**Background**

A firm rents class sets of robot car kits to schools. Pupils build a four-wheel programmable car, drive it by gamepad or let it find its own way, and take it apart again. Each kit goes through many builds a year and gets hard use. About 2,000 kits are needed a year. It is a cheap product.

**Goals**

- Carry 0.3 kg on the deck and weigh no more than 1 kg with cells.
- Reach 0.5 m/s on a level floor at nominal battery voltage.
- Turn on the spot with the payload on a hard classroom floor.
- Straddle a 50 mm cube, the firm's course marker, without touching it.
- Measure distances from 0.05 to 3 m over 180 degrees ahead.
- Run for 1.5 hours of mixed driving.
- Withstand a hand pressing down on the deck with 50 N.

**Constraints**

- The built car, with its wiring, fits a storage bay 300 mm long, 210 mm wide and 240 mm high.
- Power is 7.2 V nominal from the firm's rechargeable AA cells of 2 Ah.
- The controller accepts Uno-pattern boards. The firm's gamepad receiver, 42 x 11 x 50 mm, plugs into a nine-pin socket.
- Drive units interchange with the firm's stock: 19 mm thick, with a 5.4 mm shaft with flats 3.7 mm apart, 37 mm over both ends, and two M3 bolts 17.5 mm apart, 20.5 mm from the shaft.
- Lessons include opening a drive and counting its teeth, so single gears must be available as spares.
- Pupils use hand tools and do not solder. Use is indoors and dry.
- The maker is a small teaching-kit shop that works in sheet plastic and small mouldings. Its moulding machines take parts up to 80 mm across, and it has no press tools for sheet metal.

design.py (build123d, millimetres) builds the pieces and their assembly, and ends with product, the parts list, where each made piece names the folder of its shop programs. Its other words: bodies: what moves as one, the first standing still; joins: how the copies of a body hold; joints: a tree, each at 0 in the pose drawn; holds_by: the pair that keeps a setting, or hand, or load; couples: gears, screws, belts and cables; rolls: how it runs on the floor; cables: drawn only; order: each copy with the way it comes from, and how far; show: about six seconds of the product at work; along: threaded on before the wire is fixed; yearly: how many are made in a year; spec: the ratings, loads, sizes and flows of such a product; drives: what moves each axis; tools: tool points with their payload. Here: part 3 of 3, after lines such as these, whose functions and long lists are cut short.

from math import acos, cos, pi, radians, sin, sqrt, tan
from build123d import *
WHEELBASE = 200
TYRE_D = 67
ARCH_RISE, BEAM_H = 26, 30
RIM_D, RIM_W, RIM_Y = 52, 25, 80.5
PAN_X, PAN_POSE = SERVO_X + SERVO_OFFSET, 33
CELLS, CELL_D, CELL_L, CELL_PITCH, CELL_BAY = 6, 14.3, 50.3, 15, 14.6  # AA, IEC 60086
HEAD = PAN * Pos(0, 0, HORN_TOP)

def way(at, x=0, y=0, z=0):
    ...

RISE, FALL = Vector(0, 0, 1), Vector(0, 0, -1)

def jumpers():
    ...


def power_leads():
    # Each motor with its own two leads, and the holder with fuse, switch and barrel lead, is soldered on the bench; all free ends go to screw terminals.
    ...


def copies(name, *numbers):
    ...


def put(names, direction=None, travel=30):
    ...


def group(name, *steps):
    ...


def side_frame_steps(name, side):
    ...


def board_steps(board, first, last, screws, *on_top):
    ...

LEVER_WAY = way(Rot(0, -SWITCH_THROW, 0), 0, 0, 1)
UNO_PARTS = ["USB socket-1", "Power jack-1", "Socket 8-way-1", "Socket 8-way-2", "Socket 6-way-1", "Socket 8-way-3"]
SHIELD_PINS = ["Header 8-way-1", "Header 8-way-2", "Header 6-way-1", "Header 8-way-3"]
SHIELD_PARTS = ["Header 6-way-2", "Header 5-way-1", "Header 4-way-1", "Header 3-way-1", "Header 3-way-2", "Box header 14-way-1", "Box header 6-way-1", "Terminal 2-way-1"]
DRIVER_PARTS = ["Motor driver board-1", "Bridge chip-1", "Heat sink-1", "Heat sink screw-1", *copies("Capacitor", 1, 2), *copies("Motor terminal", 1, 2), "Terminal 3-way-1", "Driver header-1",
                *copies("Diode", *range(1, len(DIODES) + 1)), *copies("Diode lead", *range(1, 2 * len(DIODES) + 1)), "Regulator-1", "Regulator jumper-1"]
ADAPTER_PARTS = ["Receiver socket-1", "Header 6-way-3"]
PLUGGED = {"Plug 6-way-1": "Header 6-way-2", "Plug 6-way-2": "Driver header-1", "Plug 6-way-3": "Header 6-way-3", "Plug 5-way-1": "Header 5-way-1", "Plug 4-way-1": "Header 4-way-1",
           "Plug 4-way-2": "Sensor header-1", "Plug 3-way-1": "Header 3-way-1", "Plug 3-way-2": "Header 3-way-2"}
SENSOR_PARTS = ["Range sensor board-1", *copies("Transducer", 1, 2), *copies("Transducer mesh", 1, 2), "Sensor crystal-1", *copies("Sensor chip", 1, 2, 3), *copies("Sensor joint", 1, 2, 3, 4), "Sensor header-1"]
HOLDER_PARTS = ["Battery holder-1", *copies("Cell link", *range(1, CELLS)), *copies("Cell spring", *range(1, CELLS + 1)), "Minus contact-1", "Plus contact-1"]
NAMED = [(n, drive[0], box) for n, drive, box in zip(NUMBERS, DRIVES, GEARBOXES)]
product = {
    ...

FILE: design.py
    # Rails
    #   7.2 V: six AA NiMH cells through the fuse and the toggle, which is the only stop; 1.9 A at rated torque, with the boards.
    #     It feeds the driver's supply terminal and, by the twin lead, the controller's jack.
    #     Cells, contacts, fuse and leads have 0.4 ohm, and a bridge loses 1.4 V + 1.15 ohm, so stalled motors get 3.1 V:
    #     1.4 A a bridge and 2.8 A in all, or 1.65 A and 3.3 A from a charged pack of 8.4 V.
    #     A short opens the fuse, and a lasting stall the bridge's own thermal cut-out. A stall at 1.1 V a cell leaves 5.5 V.
    #   5 V: the controller's step-down converter, 0.8 A, on the shield's V pins.
    #     The driver's logic, 36 mA, hangs on the module's own 78M05, which needs 6.1 V: a stall on a spent pack lets the motors go.
    #   3.3 V: the adapter's regulator, 15 mA, for the receiver.
    # Loads
    #   Left motors in parallel on bridge A, right motors on bridge B, 2 A a bridge: each motor's own red and black leads through the deck.
    #   Driver inputs on D2 to D7, the enables on D3 and D6: six jumpers, with a ground wire between the terminals of shield and driver.
    #   Servo on D9, 0.25 A: its own lead. Range sensor on A0 and A1, 15 mA: four jumpers. Receiver on D10 to D13: six jumpers.
    "cables": jumpers() + power_leads(),
    "order": [
        put("Deck-1"),
        put("Servo plate-1", RISE), put(copies("Servo plate screw", 1, 2, 3), RISE), put(copies("Servo plate nut", 1, 2, 3), FALL),
        put(["Servo case-1", "Servo output-1"], RISE), put(copies("Servo screw", 1, 2), RISE), put(copies("Servo nut", 1, 2), FALL),
        put(copies("Standoff screw", 1, 2, 3), RISE), put(copies("Holder standoff", 1, 2, 3), FALL),
        group("controller", put("Controller board-1"), put([*UNO_PARTS, "USB tongue-1"], RISE)),
        *board_steps("@controller", 1, 4, copies("Board screw", 1, 2, 3, 4)),
        *board_steps(DRIVER_PARTS, 5, 8, [*copies("Guard screw", 1, 2), *copies("Board screw", 5, 6)], "Heat guard-1"),
        group("adapter", put("Adapter board-1"), put(ADAPTER_PARTS, RISE)),
        *board_steps("@adapter", 9, 10, copies("Board screw", 7, 8)),
        side_frame_steps("left frame", -1), put("@left frame", FALL, 40), put(copies("Deck screw", 1, 2, 3, 4), RISE),
        side_frame_steps("right frame", 1), put("@right frame", FALL, 40), put(copies("Deck screw", 5, 6, 7, 8), RISE),
        # Switch and battery box follow the frames, since the leads that join them pass under the left inner plate.
        {"put": ["Power switch-1", "Switch lever-1"], "path": [[0, 0, -9], list(-15 * LEVER_WAY), [0, 0, -BEAM_H]]}, {"put": ["Switch nut-1"], "path": [[0, 0, 5], list(12 * LEVER_WAY)]},
        group("battery", put(HOLDER_PARTS), put("Fuse-1", (0, -1, 0))), put("@battery", FALL), put(copies("Holder screw", 1, 2, 3), FALL),
        group("shield", put("Sensor shield-1"), put(SHIELD_PINS, FALL), *(put(part, RISE) for part in SHIELD_PARTS)),
        put("@shield", RISE), put("Receiver-1", RISE),
        put("Servo horn-1", RISE), put("Horn screw-1", RISE), put("Sensor bracket-1", RISE), put(copies("Horn screw", 2, 3), RISE), put(SENSOR_PARTS, way(HEAD, 1), 15),
        *(put(name, RISE) for name in PLUGGED), put("Power plug-1", (0, 1, 0)),
        *(step for n, name, box in NAMED for step in (group(f"{name} wheel", put(f"Rim-{n}"), put(f"Tyre-{n}", way(box, 0, 0, 1))), put(f"@{name} wheel", way(box, 0, 0, 1)))),
        put(copies("Cell", *range(1, CELLS + 1)), FALL, 20), put("Battery lid-1", FALL), put(copies("Lid screw", 1, 2), FALL),
    ],
    "show": [{"move": {"pan": -PAN_POSE}, "seconds": 0.5}, {"move": {"roll": 250}, "seconds": 1.8}, {"move": {"pan": 80 - PAN_POSE}, "seconds": 0.6},
             {"move": {"pan": -80 - PAN_POSE}, "seconds": 1}, {"move": {"pan": 0}, "seconds": 0.6}, {"move": {"roll": 0}, "seconds": 1.8}],
    "spec": {"grams": 800, "size": [WHEELBASE + TYRE_D, 2 * RIM_Y + RIM_W, None], "volts": 7.2, "watts": 7, "run_hours": 1.5},
}
